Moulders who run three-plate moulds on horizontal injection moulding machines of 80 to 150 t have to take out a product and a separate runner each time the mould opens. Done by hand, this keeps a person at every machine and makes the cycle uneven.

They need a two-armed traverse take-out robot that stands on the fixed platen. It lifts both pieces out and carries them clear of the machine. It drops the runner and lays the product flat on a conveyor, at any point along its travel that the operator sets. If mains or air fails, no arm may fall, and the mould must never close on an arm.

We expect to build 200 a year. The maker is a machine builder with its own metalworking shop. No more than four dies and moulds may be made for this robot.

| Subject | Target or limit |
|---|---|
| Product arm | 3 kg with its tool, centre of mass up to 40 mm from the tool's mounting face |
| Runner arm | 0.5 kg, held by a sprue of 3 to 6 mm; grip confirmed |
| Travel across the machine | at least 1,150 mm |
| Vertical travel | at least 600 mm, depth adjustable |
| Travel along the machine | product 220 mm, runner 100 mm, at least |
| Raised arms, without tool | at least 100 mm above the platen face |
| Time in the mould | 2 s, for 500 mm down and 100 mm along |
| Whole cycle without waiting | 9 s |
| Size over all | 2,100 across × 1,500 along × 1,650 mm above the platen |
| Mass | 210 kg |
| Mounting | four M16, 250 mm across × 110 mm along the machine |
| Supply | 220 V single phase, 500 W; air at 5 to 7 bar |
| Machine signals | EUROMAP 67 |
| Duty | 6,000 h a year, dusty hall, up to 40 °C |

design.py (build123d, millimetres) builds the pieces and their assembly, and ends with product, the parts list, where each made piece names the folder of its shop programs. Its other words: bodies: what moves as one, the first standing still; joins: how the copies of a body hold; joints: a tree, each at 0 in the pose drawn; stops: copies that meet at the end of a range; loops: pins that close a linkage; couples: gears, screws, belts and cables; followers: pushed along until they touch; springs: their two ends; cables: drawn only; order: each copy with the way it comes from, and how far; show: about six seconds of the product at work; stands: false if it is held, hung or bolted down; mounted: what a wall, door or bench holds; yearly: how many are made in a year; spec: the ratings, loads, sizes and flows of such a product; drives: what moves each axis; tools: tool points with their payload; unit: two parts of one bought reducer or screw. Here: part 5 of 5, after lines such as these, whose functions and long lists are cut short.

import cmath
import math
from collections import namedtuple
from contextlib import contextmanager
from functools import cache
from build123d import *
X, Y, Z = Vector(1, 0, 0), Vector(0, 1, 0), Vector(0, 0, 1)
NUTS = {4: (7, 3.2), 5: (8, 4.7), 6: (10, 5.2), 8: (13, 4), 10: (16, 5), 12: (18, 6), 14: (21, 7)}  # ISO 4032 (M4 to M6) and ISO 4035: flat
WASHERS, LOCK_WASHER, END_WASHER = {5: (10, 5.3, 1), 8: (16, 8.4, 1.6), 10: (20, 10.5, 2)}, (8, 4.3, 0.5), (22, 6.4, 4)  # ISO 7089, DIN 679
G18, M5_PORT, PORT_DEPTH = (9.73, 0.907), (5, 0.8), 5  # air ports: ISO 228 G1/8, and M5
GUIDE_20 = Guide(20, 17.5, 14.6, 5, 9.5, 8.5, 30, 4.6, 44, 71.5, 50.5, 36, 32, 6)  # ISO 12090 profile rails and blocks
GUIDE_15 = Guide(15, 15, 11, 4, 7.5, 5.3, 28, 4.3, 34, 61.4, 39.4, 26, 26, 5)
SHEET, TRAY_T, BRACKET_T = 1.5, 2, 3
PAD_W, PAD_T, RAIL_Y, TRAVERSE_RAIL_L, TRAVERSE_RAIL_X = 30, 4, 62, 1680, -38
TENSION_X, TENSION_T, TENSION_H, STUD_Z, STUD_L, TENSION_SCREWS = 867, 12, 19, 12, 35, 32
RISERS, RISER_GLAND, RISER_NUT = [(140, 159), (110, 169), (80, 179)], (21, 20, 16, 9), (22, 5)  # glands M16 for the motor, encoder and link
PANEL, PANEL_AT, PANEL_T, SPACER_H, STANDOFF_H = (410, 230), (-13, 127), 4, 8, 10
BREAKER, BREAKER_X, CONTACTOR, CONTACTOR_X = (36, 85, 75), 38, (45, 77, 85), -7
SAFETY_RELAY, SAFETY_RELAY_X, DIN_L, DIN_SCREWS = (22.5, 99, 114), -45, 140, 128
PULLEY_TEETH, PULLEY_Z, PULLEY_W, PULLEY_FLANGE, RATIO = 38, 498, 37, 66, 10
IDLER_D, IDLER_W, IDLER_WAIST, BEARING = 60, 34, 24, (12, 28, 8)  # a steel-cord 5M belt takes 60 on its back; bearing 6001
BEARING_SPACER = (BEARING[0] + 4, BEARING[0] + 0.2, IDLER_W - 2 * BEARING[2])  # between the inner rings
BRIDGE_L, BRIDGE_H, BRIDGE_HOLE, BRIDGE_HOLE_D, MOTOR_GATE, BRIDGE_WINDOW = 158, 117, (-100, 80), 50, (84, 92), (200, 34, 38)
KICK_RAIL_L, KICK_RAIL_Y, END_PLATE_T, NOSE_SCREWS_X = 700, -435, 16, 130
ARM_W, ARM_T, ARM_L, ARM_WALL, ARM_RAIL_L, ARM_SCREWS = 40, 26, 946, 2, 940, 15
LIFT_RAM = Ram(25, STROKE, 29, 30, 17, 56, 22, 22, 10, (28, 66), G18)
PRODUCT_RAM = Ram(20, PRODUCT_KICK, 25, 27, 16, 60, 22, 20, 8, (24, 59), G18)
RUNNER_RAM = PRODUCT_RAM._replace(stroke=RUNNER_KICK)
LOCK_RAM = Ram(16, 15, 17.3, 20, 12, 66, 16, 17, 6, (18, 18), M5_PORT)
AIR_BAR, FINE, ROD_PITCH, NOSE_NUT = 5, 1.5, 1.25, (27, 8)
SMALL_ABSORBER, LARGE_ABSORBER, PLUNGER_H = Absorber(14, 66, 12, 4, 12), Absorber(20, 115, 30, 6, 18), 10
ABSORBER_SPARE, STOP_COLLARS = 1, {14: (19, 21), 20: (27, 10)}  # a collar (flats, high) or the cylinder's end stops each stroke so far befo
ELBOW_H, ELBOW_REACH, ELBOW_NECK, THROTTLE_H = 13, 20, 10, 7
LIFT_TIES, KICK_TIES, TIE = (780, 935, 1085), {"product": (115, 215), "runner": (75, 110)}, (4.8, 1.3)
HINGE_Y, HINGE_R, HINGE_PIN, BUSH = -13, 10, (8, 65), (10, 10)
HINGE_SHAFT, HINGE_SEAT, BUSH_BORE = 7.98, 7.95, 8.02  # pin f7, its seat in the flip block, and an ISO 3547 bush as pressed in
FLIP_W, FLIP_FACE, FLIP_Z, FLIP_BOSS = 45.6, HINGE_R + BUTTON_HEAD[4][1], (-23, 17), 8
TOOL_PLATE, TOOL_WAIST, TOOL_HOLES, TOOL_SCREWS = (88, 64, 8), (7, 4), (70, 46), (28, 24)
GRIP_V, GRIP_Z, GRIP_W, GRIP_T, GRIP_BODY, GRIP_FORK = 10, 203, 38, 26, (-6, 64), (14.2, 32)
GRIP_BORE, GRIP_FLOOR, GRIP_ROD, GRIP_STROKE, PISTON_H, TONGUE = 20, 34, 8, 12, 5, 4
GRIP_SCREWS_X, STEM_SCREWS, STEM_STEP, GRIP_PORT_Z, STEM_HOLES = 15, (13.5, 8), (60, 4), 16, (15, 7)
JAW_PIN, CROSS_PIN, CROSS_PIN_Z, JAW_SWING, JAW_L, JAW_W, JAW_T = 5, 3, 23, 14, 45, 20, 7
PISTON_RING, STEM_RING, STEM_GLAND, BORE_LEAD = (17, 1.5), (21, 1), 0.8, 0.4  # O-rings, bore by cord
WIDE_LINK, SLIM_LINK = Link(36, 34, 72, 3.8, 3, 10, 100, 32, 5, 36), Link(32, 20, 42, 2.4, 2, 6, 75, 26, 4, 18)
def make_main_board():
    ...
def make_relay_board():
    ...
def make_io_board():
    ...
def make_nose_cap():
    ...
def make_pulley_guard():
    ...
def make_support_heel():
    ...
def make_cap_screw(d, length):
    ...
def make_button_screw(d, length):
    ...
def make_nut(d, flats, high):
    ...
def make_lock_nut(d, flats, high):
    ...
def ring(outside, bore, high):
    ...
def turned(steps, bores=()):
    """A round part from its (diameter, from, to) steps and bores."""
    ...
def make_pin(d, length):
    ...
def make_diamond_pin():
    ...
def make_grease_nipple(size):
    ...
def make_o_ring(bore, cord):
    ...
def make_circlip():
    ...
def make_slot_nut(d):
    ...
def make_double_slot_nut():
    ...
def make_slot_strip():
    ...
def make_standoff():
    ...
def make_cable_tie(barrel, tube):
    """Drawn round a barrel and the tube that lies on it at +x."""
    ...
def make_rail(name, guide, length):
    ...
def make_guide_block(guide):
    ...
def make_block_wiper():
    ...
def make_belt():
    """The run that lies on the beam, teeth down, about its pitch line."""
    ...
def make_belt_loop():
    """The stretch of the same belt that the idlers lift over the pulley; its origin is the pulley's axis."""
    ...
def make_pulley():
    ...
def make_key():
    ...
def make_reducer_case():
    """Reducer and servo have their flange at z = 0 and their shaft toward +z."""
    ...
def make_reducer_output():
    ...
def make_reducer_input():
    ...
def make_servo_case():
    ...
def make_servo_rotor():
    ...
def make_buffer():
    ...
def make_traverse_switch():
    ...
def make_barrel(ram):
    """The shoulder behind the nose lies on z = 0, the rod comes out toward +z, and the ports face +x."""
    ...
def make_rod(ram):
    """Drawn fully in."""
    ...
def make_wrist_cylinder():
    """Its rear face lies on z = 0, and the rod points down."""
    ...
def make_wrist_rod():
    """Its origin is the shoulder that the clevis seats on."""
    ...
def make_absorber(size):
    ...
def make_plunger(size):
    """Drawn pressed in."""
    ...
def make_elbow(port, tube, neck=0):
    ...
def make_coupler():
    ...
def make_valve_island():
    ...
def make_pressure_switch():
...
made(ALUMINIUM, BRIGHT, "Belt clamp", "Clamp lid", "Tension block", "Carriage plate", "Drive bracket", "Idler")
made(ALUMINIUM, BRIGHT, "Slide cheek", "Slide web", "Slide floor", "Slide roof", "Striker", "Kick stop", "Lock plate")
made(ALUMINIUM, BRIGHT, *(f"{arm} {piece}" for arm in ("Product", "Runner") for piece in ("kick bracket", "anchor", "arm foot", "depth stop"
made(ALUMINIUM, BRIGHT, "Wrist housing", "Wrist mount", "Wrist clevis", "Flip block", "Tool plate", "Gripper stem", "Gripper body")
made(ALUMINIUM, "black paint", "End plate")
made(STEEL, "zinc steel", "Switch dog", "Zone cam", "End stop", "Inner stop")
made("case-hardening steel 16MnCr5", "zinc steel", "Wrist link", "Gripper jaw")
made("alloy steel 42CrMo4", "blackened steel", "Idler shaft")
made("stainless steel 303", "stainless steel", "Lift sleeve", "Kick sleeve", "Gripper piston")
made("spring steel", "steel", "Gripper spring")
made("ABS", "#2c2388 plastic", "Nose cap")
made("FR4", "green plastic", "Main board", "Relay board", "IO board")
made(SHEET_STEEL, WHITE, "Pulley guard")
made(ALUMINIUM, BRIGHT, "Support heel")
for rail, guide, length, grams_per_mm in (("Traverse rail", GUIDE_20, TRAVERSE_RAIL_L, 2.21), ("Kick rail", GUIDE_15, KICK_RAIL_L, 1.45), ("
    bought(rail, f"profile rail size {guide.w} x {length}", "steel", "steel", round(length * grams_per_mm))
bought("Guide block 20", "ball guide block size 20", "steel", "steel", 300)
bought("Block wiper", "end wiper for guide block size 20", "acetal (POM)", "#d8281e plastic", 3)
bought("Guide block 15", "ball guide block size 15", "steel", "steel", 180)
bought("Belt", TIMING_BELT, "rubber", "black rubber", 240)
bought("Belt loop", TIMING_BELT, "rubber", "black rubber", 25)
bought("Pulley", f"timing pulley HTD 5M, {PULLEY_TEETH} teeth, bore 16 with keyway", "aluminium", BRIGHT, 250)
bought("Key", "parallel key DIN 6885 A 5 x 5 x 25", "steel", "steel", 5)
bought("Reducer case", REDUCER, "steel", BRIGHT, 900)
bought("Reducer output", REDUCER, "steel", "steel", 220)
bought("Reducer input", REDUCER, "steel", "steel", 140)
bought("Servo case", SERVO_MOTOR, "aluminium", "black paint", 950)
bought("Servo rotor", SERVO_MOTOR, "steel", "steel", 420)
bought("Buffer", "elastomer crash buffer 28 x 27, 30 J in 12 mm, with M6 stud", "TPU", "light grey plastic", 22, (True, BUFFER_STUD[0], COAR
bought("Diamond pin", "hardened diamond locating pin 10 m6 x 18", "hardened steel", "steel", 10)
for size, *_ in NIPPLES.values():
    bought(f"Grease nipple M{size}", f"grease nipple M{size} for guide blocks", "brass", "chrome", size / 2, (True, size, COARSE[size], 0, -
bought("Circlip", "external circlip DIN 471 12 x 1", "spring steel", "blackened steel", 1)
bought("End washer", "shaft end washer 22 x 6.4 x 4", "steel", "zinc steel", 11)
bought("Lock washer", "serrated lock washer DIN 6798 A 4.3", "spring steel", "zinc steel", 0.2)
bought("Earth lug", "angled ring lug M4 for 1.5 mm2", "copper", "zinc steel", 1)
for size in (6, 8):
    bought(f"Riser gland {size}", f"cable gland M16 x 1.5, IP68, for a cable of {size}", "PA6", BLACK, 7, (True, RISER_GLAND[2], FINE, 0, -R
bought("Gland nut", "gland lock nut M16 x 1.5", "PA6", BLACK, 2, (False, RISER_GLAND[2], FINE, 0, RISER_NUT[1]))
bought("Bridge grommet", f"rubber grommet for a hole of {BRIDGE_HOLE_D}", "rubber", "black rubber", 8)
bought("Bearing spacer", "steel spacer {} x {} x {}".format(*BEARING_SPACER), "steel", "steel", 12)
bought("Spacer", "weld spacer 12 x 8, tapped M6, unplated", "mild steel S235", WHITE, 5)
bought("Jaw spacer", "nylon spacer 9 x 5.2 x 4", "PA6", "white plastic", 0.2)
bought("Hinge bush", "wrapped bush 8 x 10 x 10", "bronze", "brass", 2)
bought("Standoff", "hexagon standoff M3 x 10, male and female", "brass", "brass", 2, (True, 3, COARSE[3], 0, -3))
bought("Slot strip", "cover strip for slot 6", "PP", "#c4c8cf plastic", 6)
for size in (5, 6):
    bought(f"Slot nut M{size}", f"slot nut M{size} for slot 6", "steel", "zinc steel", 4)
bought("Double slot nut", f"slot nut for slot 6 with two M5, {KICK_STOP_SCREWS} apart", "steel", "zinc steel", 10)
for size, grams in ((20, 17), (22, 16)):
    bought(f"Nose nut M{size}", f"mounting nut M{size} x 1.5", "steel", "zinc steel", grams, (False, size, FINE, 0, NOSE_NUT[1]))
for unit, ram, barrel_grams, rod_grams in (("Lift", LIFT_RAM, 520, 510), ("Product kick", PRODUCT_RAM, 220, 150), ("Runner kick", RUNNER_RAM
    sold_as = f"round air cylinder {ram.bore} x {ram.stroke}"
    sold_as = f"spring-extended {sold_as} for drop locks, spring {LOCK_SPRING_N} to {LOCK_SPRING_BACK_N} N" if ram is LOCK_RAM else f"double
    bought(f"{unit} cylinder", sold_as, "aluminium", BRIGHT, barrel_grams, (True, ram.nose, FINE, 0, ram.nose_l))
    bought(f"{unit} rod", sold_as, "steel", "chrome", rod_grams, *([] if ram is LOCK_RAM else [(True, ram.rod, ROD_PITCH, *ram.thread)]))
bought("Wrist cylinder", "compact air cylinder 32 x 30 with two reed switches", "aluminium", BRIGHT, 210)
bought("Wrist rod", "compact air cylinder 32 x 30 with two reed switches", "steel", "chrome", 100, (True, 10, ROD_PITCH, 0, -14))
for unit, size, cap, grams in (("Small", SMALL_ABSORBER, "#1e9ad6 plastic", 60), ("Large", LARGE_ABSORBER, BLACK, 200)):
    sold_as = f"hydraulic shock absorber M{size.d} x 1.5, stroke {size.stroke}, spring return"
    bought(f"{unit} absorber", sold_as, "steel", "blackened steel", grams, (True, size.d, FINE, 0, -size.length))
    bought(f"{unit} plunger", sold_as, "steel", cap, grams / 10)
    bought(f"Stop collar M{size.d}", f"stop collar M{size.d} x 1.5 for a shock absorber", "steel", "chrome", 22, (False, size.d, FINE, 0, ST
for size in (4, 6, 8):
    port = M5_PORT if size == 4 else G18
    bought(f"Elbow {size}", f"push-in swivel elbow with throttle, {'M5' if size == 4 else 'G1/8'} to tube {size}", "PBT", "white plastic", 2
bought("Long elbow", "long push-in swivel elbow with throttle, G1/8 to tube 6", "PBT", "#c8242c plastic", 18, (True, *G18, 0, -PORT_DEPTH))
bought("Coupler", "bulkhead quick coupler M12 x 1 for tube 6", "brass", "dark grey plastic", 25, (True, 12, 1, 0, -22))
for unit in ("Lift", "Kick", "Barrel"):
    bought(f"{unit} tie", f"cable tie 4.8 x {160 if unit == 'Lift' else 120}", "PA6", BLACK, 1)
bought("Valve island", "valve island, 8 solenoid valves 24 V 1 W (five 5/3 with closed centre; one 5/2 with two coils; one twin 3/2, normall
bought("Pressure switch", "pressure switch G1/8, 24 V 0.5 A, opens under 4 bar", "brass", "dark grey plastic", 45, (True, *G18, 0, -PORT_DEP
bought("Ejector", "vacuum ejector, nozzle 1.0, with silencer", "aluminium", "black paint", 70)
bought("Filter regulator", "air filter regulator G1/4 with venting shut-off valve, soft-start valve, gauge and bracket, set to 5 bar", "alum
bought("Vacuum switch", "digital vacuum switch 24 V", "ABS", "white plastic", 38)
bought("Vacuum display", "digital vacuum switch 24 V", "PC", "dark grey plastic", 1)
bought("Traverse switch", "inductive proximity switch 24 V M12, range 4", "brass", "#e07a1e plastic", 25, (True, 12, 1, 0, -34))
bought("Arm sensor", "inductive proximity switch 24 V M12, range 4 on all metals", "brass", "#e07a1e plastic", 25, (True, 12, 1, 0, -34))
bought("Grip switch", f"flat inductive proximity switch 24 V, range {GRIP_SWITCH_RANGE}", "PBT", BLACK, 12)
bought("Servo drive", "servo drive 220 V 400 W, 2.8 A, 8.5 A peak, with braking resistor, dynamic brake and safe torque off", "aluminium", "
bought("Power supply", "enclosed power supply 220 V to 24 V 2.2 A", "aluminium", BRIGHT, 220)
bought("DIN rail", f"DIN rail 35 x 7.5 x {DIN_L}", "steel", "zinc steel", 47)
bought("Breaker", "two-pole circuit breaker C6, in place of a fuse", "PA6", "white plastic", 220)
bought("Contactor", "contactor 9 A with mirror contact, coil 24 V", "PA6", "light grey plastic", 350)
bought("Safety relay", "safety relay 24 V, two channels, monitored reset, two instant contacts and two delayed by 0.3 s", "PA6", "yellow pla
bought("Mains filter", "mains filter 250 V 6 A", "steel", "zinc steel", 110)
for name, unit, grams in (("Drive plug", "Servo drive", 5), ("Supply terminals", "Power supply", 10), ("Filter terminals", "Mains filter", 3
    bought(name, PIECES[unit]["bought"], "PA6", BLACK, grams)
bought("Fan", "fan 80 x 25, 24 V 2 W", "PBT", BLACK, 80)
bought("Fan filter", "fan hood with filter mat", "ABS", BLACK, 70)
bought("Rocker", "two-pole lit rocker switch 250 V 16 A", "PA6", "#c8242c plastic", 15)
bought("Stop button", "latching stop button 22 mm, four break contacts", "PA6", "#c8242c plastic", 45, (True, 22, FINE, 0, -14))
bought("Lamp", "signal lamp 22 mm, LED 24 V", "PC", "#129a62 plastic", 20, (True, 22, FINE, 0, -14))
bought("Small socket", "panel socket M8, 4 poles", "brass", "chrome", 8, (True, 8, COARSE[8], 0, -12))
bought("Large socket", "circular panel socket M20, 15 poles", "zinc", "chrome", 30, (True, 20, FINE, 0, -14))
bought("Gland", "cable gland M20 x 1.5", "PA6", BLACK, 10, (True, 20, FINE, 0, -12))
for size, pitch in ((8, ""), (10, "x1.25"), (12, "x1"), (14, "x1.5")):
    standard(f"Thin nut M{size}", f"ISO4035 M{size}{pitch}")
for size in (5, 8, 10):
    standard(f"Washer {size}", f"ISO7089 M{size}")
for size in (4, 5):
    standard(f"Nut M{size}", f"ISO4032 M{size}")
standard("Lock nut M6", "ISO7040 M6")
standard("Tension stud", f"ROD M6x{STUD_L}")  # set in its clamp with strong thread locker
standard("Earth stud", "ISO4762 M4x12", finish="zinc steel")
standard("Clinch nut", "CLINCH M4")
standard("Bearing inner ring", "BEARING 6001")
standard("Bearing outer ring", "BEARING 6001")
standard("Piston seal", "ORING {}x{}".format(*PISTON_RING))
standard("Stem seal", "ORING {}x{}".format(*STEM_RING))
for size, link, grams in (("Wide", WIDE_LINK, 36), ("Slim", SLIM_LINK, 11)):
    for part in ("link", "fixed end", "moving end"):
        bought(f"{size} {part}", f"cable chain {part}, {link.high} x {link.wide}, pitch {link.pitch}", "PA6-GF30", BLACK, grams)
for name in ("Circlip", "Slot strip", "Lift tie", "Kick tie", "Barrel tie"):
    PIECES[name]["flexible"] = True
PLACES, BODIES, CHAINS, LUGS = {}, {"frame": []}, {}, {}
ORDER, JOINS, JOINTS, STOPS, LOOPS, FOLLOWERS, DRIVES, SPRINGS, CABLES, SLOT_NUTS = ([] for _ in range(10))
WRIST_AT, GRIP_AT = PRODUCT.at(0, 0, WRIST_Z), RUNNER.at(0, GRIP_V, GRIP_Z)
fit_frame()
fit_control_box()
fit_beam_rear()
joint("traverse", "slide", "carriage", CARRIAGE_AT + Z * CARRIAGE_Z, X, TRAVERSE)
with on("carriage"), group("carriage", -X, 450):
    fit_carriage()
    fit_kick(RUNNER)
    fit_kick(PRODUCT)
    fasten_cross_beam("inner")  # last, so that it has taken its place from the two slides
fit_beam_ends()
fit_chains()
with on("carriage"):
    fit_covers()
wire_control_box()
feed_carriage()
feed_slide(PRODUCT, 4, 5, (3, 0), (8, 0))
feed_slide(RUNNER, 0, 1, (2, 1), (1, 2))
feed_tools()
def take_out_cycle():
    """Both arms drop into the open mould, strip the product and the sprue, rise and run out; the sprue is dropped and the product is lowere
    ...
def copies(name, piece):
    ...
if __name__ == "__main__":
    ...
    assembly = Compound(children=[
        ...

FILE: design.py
        *copies("Nose cap", make_nose_cap()),  # Nose cap
        *copies("Main board", make_main_board()),  # Main board
        *copies("Relay board", make_relay_board()),  # Relay board
        *copies("IO board", make_io_board()),  # IO board
        *copies("Pulley guard", make_pulley_guard()),  # Pulley guard
        *copies("Support heel", make_support_heel()),  # Support heel
        *copies("Traverse rail", make_rail("Traverse rail", GUIDE_20, TRAVERSE_RAIL_L)),  # Traverse rail
        *copies("Kick rail", make_rail("Kick rail", GUIDE_15, KICK_RAIL_L)),  # Kick rail
        *copies("Arm rail", make_rail("Arm rail", GUIDE_15, ARM_RAIL_L)),  # Arm rail
        *copies("Guide block 20", make_guide_block(GUIDE_20)),  # Guide block 20
        *copies("Block wiper", make_block_wiper()),  # Block wiper
        *copies("Guide block 15", make_guide_block(GUIDE_15)),  # Guide block 15
        *copies("Belt", make_belt()),  # Belt
        *copies("Belt loop", make_belt_loop()),  # Belt loop
        *copies("Pulley", make_pulley()),  # Pulley
        *copies("Key", make_key()),  # Key
        *copies("Reducer case", make_reducer_case()),  # Reducer case
        *copies("Reducer output", make_reducer_output()),  # Reducer output
        *copies("Reducer input", make_reducer_input()),  # Reducer input
        *copies("Servo case", make_servo_case()),  # Servo case
        *copies("Servo rotor", make_servo_rotor()),  # Servo rotor
        *copies("Buffer", make_buffer()),  # Buffer
        *copies("Diamond pin", make_diamond_pin()),  # Diamond pin
        *copies("Grease nipple M4", make_grease_nipple(15)),  # Grease nipple M4
        *copies("Grease nipple M6", make_grease_nipple(20)),  # Grease nipple M6
        *copies("Circlip", make_circlip()),  # Circlip
        *copies("End washer", ring(*END_WASHER)),  # End washer
        *copies("Lock washer", ring(*LOCK_WASHER)),  # Lock washer
        *copies("Earth lug", make_earth_lug()),  # Earth lug
        *copies("Riser gland 6", make_panel_part(*RISER_GLAND, 6)),  # Riser gland 6
        *copies("Riser gland 8", make_panel_part(*RISER_GLAND, 8)),  # Riser gland 8
        *copies("Gland nut", make_nut(RISER_GLAND[2], *RISER_NUT)),  # Gland nut
        *copies("Bridge grommet", make_grommet(BRIDGE_HOLE_D, BRACKET_T)),  # Bridge grommet
        *copies("Bearing spacer", ring(*BEARING_SPACER)),  # Bearing spacer
        *copies("Spacer", ring(12, 6, SPACER_H)),  # Spacer
        *copies("Jaw spacer", ring(9, JAW_PIN + 0.2, TONGUE)),  # Jaw spacer
        *copies("Hinge bush", ring(BUSH[0], BUSH_BORE, BUSH[1])),  # Hinge bush
        *copies("Standoff", make_standoff()),  # Standoff
        *copies("Slot strip", make_slot_strip()),  # Slot strip
        *copies("Slot nut M5", make_slot_nut(5)),  # Slot nut M5
        *copies("Slot nut M6", make_slot_nut(6)),  # Slot nut M6
        *copies("Double slot nut", make_double_slot_nut()),  # Double slot nut
        *copies("Nose nut M20", make_nut(20, *NOSE_NUT)),  # Nose nut M20

        *copies("Nose nut M22", make_nut(22, *NOSE_NUT)),  # Nose nut M22
        *copies("Lift cylinder", make_barrel(LIFT_RAM)),  # Lift cylinder
        *copies("Lift rod", make_rod(LIFT_RAM)),  # Lift rod
        *copies("Product kick cylinder", make_barrel(PRODUCT_RAM)),  # Product kick cylinder
        *copies("Product kick rod", make_rod(PRODUCT_RAM)),  # Product kick rod
        *copies("Runner kick cylinder", make_barrel(RUNNER_RAM)),  # Runner kick cylinder
        *copies("Runner kick rod", make_rod(RUNNER_RAM)),  # Runner kick rod
        *copies("Lock cylinder", make_barrel(LOCK_RAM)),  # Lock cylinder
        *copies("Lock rod", make_rod(LOCK_RAM)),  # Lock rod
        *copies("Wrist cylinder", make_wrist_cylinder()),  # Wrist cylinder
        *copies("Wrist rod", make_wrist_rod()),  # Wrist rod
        *copies("Small absorber", make_absorber(SMALL_ABSORBER)),  # Small absorber
        *copies("Small plunger", make_plunger(SMALL_ABSORBER)),  # Small plunger
        *copies("Large absorber", make_absorber(LARGE_ABSORBER)),  # Large absorber
        *copies("Large plunger", make_plunger(LARGE_ABSORBER)),  # Large plunger
        *copies("Stop collar M14", make_nut(14, *STOP_COLLARS[14])),  # Stop collar M14
        *copies("Stop collar M20", make_nut(20, *STOP_COLLARS[20])),  # Stop collar M20
        *copies("Elbow 4", make_elbow(M5_PORT, 4)),  # Elbow 4
        *copies("Elbow 6", make_elbow(G18, 6)),  # Elbow 6
        *copies("Elbow 8", make_elbow(G18, 8)),  # Elbow 8
        *copies("Long elbow", make_elbow(G18, 6, ELBOW_NECK)),  # Long elbow
        *copies("Coupler", make_coupler()),  # Coupler
        *copies("Lift tie", make_cable_tie(LIFT_RAM.tube, 8)),  # Lift tie
        *copies("Kick tie", make_cable_tie(PRODUCT_RAM.tube, 6)),  # Kick tie
        *copies("Barrel tie", ring(LIFT_RAM.tube + 2 * TIE[1], LIFT_RAM.tube, TIE[0])),  # Barrel tie
        *copies("Valve island", make_valve_island()),  # Valve island
        *copies("Pressure switch", make_pressure_switch()),  # Pressure switch
        *copies("Ejector", make_ejector()),  # Ejector
        *copies("Filter regulator", make_filter_regulator()),  # Filter regulator
        *copies("Vacuum switch", make_vacuum_switch()),  # Vacuum switch
        *copies("Vacuum display", make_vacuum_display()),  # Vacuum display
        *copies("Traverse switch", make_traverse_switch()),  # Traverse switch
        *copies("Arm sensor", make_arm_sensor()),  # Arm sensor
        *copies("Grip switch", make_grip_switch()),  # Grip switch
        *copies("Servo drive", make_servo_drive()),  # Servo drive
        *copies("Power supply", make_power_supply()),  # Power supply
        *copies("DIN rail", make_din_rail()),  # DIN rail
        *copies("Breaker", make_rail_unit(*BREAKER)),  # Breaker
        *copies("Contactor", make_rail_unit(*CONTACTOR)),  # Contactor
        *copies("Safety relay", make_rail_unit(*SAFETY_RELAY)),  # Safety relay
        *copies("Mains filter", make_mains_filter()),  # Mains filter
        *copies("Drive plug", make_terminals(16, 26, 12)),  # Drive plug
        *copies("Supply terminals", make_terminals(14, 48, 12)),  # Supply terminals
        *copies("Filter terminals", make_terminals(34, 12, 6)),  # Filter terminals
        *copies("Fan", make_fan()),  # Fan
        *copies("Fan filter", make_fan_filter()),  # Fan filter
        *copies("Rocker", make_rocker()),  # Rocker
        *copies("Stop button", make_panel_part(29, 13, 22, 45)),  # Stop button
        *copies("Lamp", make_panel_part(29, 11, 22, 45)),  # Lamp
        *copies("Small socket", make_panel_part(13, 12, 8, 15)),  # Small socket
        *copies("Large socket", make_panel_part(25, 14, 20, 20)),  # Large socket
        *copies("Gland", make_panel_part(26, 24, 20, 12, 9)),  # Gland
        *copies("Thin nut M8", make_nut(8, *NUTS[8])),  # Thin nut M8
        *copies("Thin nut M10", make_nut(10, *NUTS[10])),  # Thin nut M10
        *copies("Thin nut M12", make_nut(12, *NUTS[12])),  # Thin nut M12
        *copies("Thin nut M14", make_nut(14, *NUTS[14])),  # Thin nut M14
        *copies("Washer 5", ring(*WASHERS[5])),  # Washer 5
        *copies("Washer 8", ring(*WASHERS[8])),  # Washer 8
        *copies("Washer 10", ring(*WASHERS[10])),  # Washer 10
        *copies("Nut M4", make_nut(4, *NUTS[4])),  # Nut M4
        *copies("Nut M5", make_nut(5, *NUTS[5])),  # Nut M5
        *copies("Lock nut M6", make_lock_nut(6, *NUTS[6])),  # Lock nut M6
        *copies("Tension stud", turned([(6, -STUD_L, 0)])),  # Tension stud
        *copies("Earth stud", make_cap_screw(4, 12)),  # Earth stud
        *copies("Clinch nut", turned([(5.4, -0.9, 0), (7.9, 0, 2)], [(4, -0.9, 2)])),  # Clinch nut
        *copies("Bearing inner ring", ring(17.1, BEARING[0], BEARING[2])),  # Bearing inner ring
        *copies("Bearing outer ring", ring(BEARING[1], 17.6, BEARING[2])),  # Bearing outer ring
        *copies("Piston seal", make_o_ring(*PISTON_RING)),  # Piston seal
        *copies("Stem seal", make_o_ring(*STEM_RING)),  # Stem seal
        *copies("Wide link", make_chain_link(WIDE_LINK)),  # Wide link
        *copies("Wide fixed end", make_chain_end("Wide fixed end", WIDE_LINK, -1)),  # Wide fixed end
        *copies("Wide moving end", make_chain_end("Wide moving end", WIDE_LINK, 1)),  # Wide moving end
        *copies("Slim link", make_chain_link(SLIM_LINK)),  # Slim link
        *copies("Slim fixed end", make_chain_end("Slim fixed end", SLIM_LINK, -1)),  # Slim fixed end
        *copies("Slim moving end", make_chain_end("Slim moving end", SLIM_LINK, 1)),  # Slim moving end
        *copies("Button screw M4x8", make_button_screw(4, 8)),  # Button screw M4x8
        *copies("Button screw M4x12", make_button_screw(4, 12)),  # Button screw M4x12
        *copies("Button screw M4x14", make_button_screw(4, 14)),  # Button screw M4x14
        *copies("Button screw M5x8", make_button_screw(5, 8)),  # Button screw M5x8
        *copies("Button screw M5x12", make_button_screw(5, 12)),  # Button screw M5x12
        *copies("Button screw M5x14", make_button_screw(5, 14)),  # Button screw M5x14
        *copies("Pin 3x14", make_pin(3, 14)),  # Pin 3x14
        *copies("Pin 5x26", make_pin(5, 26)),  # Pin 5x26
        *copies("Pin 6x16", make_pin(6, 16)),  # Pin 6x16
        *copies("Pin 6x20", make_pin(6, 20)),  # Pin 6x20
        *copies("Pin 6x45", make_pin(6, 45)),  # Pin 6x45
        *copies("Pin 8x65", make_pin(HINGE_SHAFT, HINGE_PIN[1])),  # Pin 8x65
        *copies("Pin 10x18", make_pin(10, 18)),  # Pin 10x18
        *copies("Screw M3x6", make_cap_screw(3, 6)),  # Screw M3x6
        *copies("Screw M3x8", make_cap_screw(3, 8)),  # Screw M3x8
        *copies("Screw M3x10", make_cap_screw(3, 10)),  # Screw M3x10
        *copies("Screw M3x12", make_cap_screw(3, 12)),  # Screw M3x12
        *copies("Screw M4x6", make_cap_screw(4, 6)),  # Screw M4x6
        *copies("Screw M4x8", make_cap_screw(4, 8)),  # Screw M4x8
        *copies("Screw M4x10", make_cap_screw(4, 10)),  # Screw M4x10
        *copies("Screw M4x12", make_cap_screw(4, 12)),  # Screw M4x12
        *copies("Screw M4x16", make_cap_screw(4, 16)),  # Screw M4x16
        *copies("Screw M4x30", make_cap_screw(4, 30)),  # Screw M4x30
        *copies("Screw M4x35", make_cap_screw(4, 35)),  # Screw M4x35
        *copies("Screw M4x40", make_cap_screw(4, 40)),  # Screw M4x40
        *copies("Screw M5x10", make_cap_screw(5, 10)),  # Screw M5x10
        *copies("Screw M5x12", make_cap_screw(5, 12)),  # Screw M5x12
        *copies("Screw M5x16", make_cap_screw(5, 16)),  # Screw M5x16
        *copies("Screw M5x20", make_cap_screw(5, 20)),  # Screw M5x20
        *copies("Screw M5x25", make_cap_screw(5, 25)),  # Screw M5x25
        *copies("Screw M5x35", make_cap_screw(5, 35)),  # Screw M5x35
        *copies("Screw M5x70", make_cap_screw(5, 70)),  # Screw M5x70
        *copies("Screw M6x8", make_cap_screw(6, 8)),  # Screw M6x8
        *copies("Screw M6x10", make_cap_screw(6, 10)),  # Screw M6x10
        *copies("Screw M6x12", make_cap_screw(6, 12)),  # Screw M6x12
        *copies("Screw M6x16", make_cap_screw(6, 16)),  # Screw M6x16
        *copies("Screw M6x20", make_cap_screw(6, 20)),  # Screw M6x20
        *copies("Screw M6x25", make_cap_screw(6, 25)),  # Screw M6x25
        *copies("Screw M6x35", make_cap_screw(6, 35)),  # Screw M6x35
        *copies("Screw M8x10", make_cap_screw(8, 10)),  # Screw M8x10
        *copies("Screw M8x30", make_cap_screw(8, 30)),  # Screw M8x30
        *copies("Screw M8x40", make_cap_screw(8, 40)),  # Screw M8x40
        *copies("Screw M12x20", make_cap_screw(12, 20)),  # Screw M12x20
    ])

product = {
    "name": "Double-arm traverse take-out robot",
    "yearly": 200,
    "pieces": PIECES,
    "bodies": BODIES,
    "joins": JOINS,
    "joints": JOINTS,
    "stops": STOPS,
    "loops": LOOPS,
    "followers": FOLLOWERS,
    "springs": SPRINGS,
    "couples": [
        *({"follows": name, "drive": "traverse", "between": [f"Idler-{k}", "Belt-1"], "friction": True, "ratio": round(-math.degrees(2 / IDLER_D), 3)} for k, name in enumerate(("inner idler", "outer idler"), 1)),
        {"follows": "pulley", "drive": "inner idler", "between": ["Pulley-1", "Idler-1"], "belt": "Belt loop-1", "crossed": True},
        {"follows": "rotor", "drive": "pulley", "ratio": RATIO, "between": ["Reducer input-1", "Reducer output-1"], "unit": True}],
    "drives": DRIVES,
    "tools": [{"on": "Tool plate-1", "at": listed(WRIST_AT + Y * (HINGE_Y - FLIP_FACE - TOOL_PLATE[2])), "payload_kg": 3},
              {"on": "Gripper body-1", "at": listed(GRIP_AT - Z * JAW_L), "payload_kg": 0.5}],
    # 220 V AC, 3 A: gland, breaker C6, rocker, filter; from there to the 24 V supply, and through the contactor to the servo drive (2.8 A, 8.5 A peak). Earth: studs on panel, box and door.
    # 24 V DC, 2.2 A: supply to main board (5 V and 3.3 V made there), and on to lamp, fan, safety relay and, in the grey link cable, the IO board under the hood.
    # Traverse servo: orange motor cable and black encoder cable from the drive through the traverse chain; step, direction, enable and alarm from the main board. The level axis has no holding brake; without mains the drive shorts the motor.
    # Stop circuit: both channels of the safety relay run through the stop button, the pendant's stop, and the moulding machine's stop and guard (EUROMAP 67); it is reset at the pendant.
    # Its instant contacts cut the valve rail (all coils, and the relays with their permits); the drive brakes, and 0.3 s later loses contactor and torque. The button's other two contacts stop the machine.
    # Without current nothing starts: lifts, kicks and wrist halt on their closed centres, the gripper's valve stays as it is, the vacuum holds, and tool air and both locks are vented.
    # The locks' throttles let a rising arm come to rest before the bolts shoot. Under 4 bar the pressure switch cuts the locks' coils; their springs alone shoot them at 2.9 bar.
    # Mould interlock: the arm sensors and the outside switch work relays of their own, past both processors; the mould may close only with both arms up or outside.
    # IO board: drives the valve island's coils; reads the three traverse switches, both arm sensors, the wrist's reed switches, the grip switch, the vacuum switch and the pressure switch.
    # Relay board: dry contacts to the moulding machine and, by the two small sockets, to the conveyor. The pendant plugs into the upper large socket.
    # Air, 5 bar: shut-off valve, filter regulator, soft-start valve, tube 10 through the traverse chain, valve island; from there tubes 8 (lifts), 6 (kicks, wrist, tool air, vacuum) and 4 (locks, gripper).
    # After a reset each cylinder is first filled on the side that holds it where it lies, so that its first stroke is throttled.
    "cables": CABLES,
    "order": ORDER,
    "show": take_out_cycle(),
    "stands": False,
    "mounted": ["Foot-1"],  # bolted to the moulding machine's fixed platen, inside the cell's fence
    "spec": {"grams": 190000, "volts": 220, "watts": 500,
             "flows": [{"of": "air", "bar": AIR_BAR, "in": listed(GRIP_AT + (-GRIP_W / 2, 0, GRIP_BODY[1] + GRIP_PORT_Z)), "out": listed(GRIP_AT + Z * (GRIP_BODY[1] + 2)), "bore": 2}]},
}
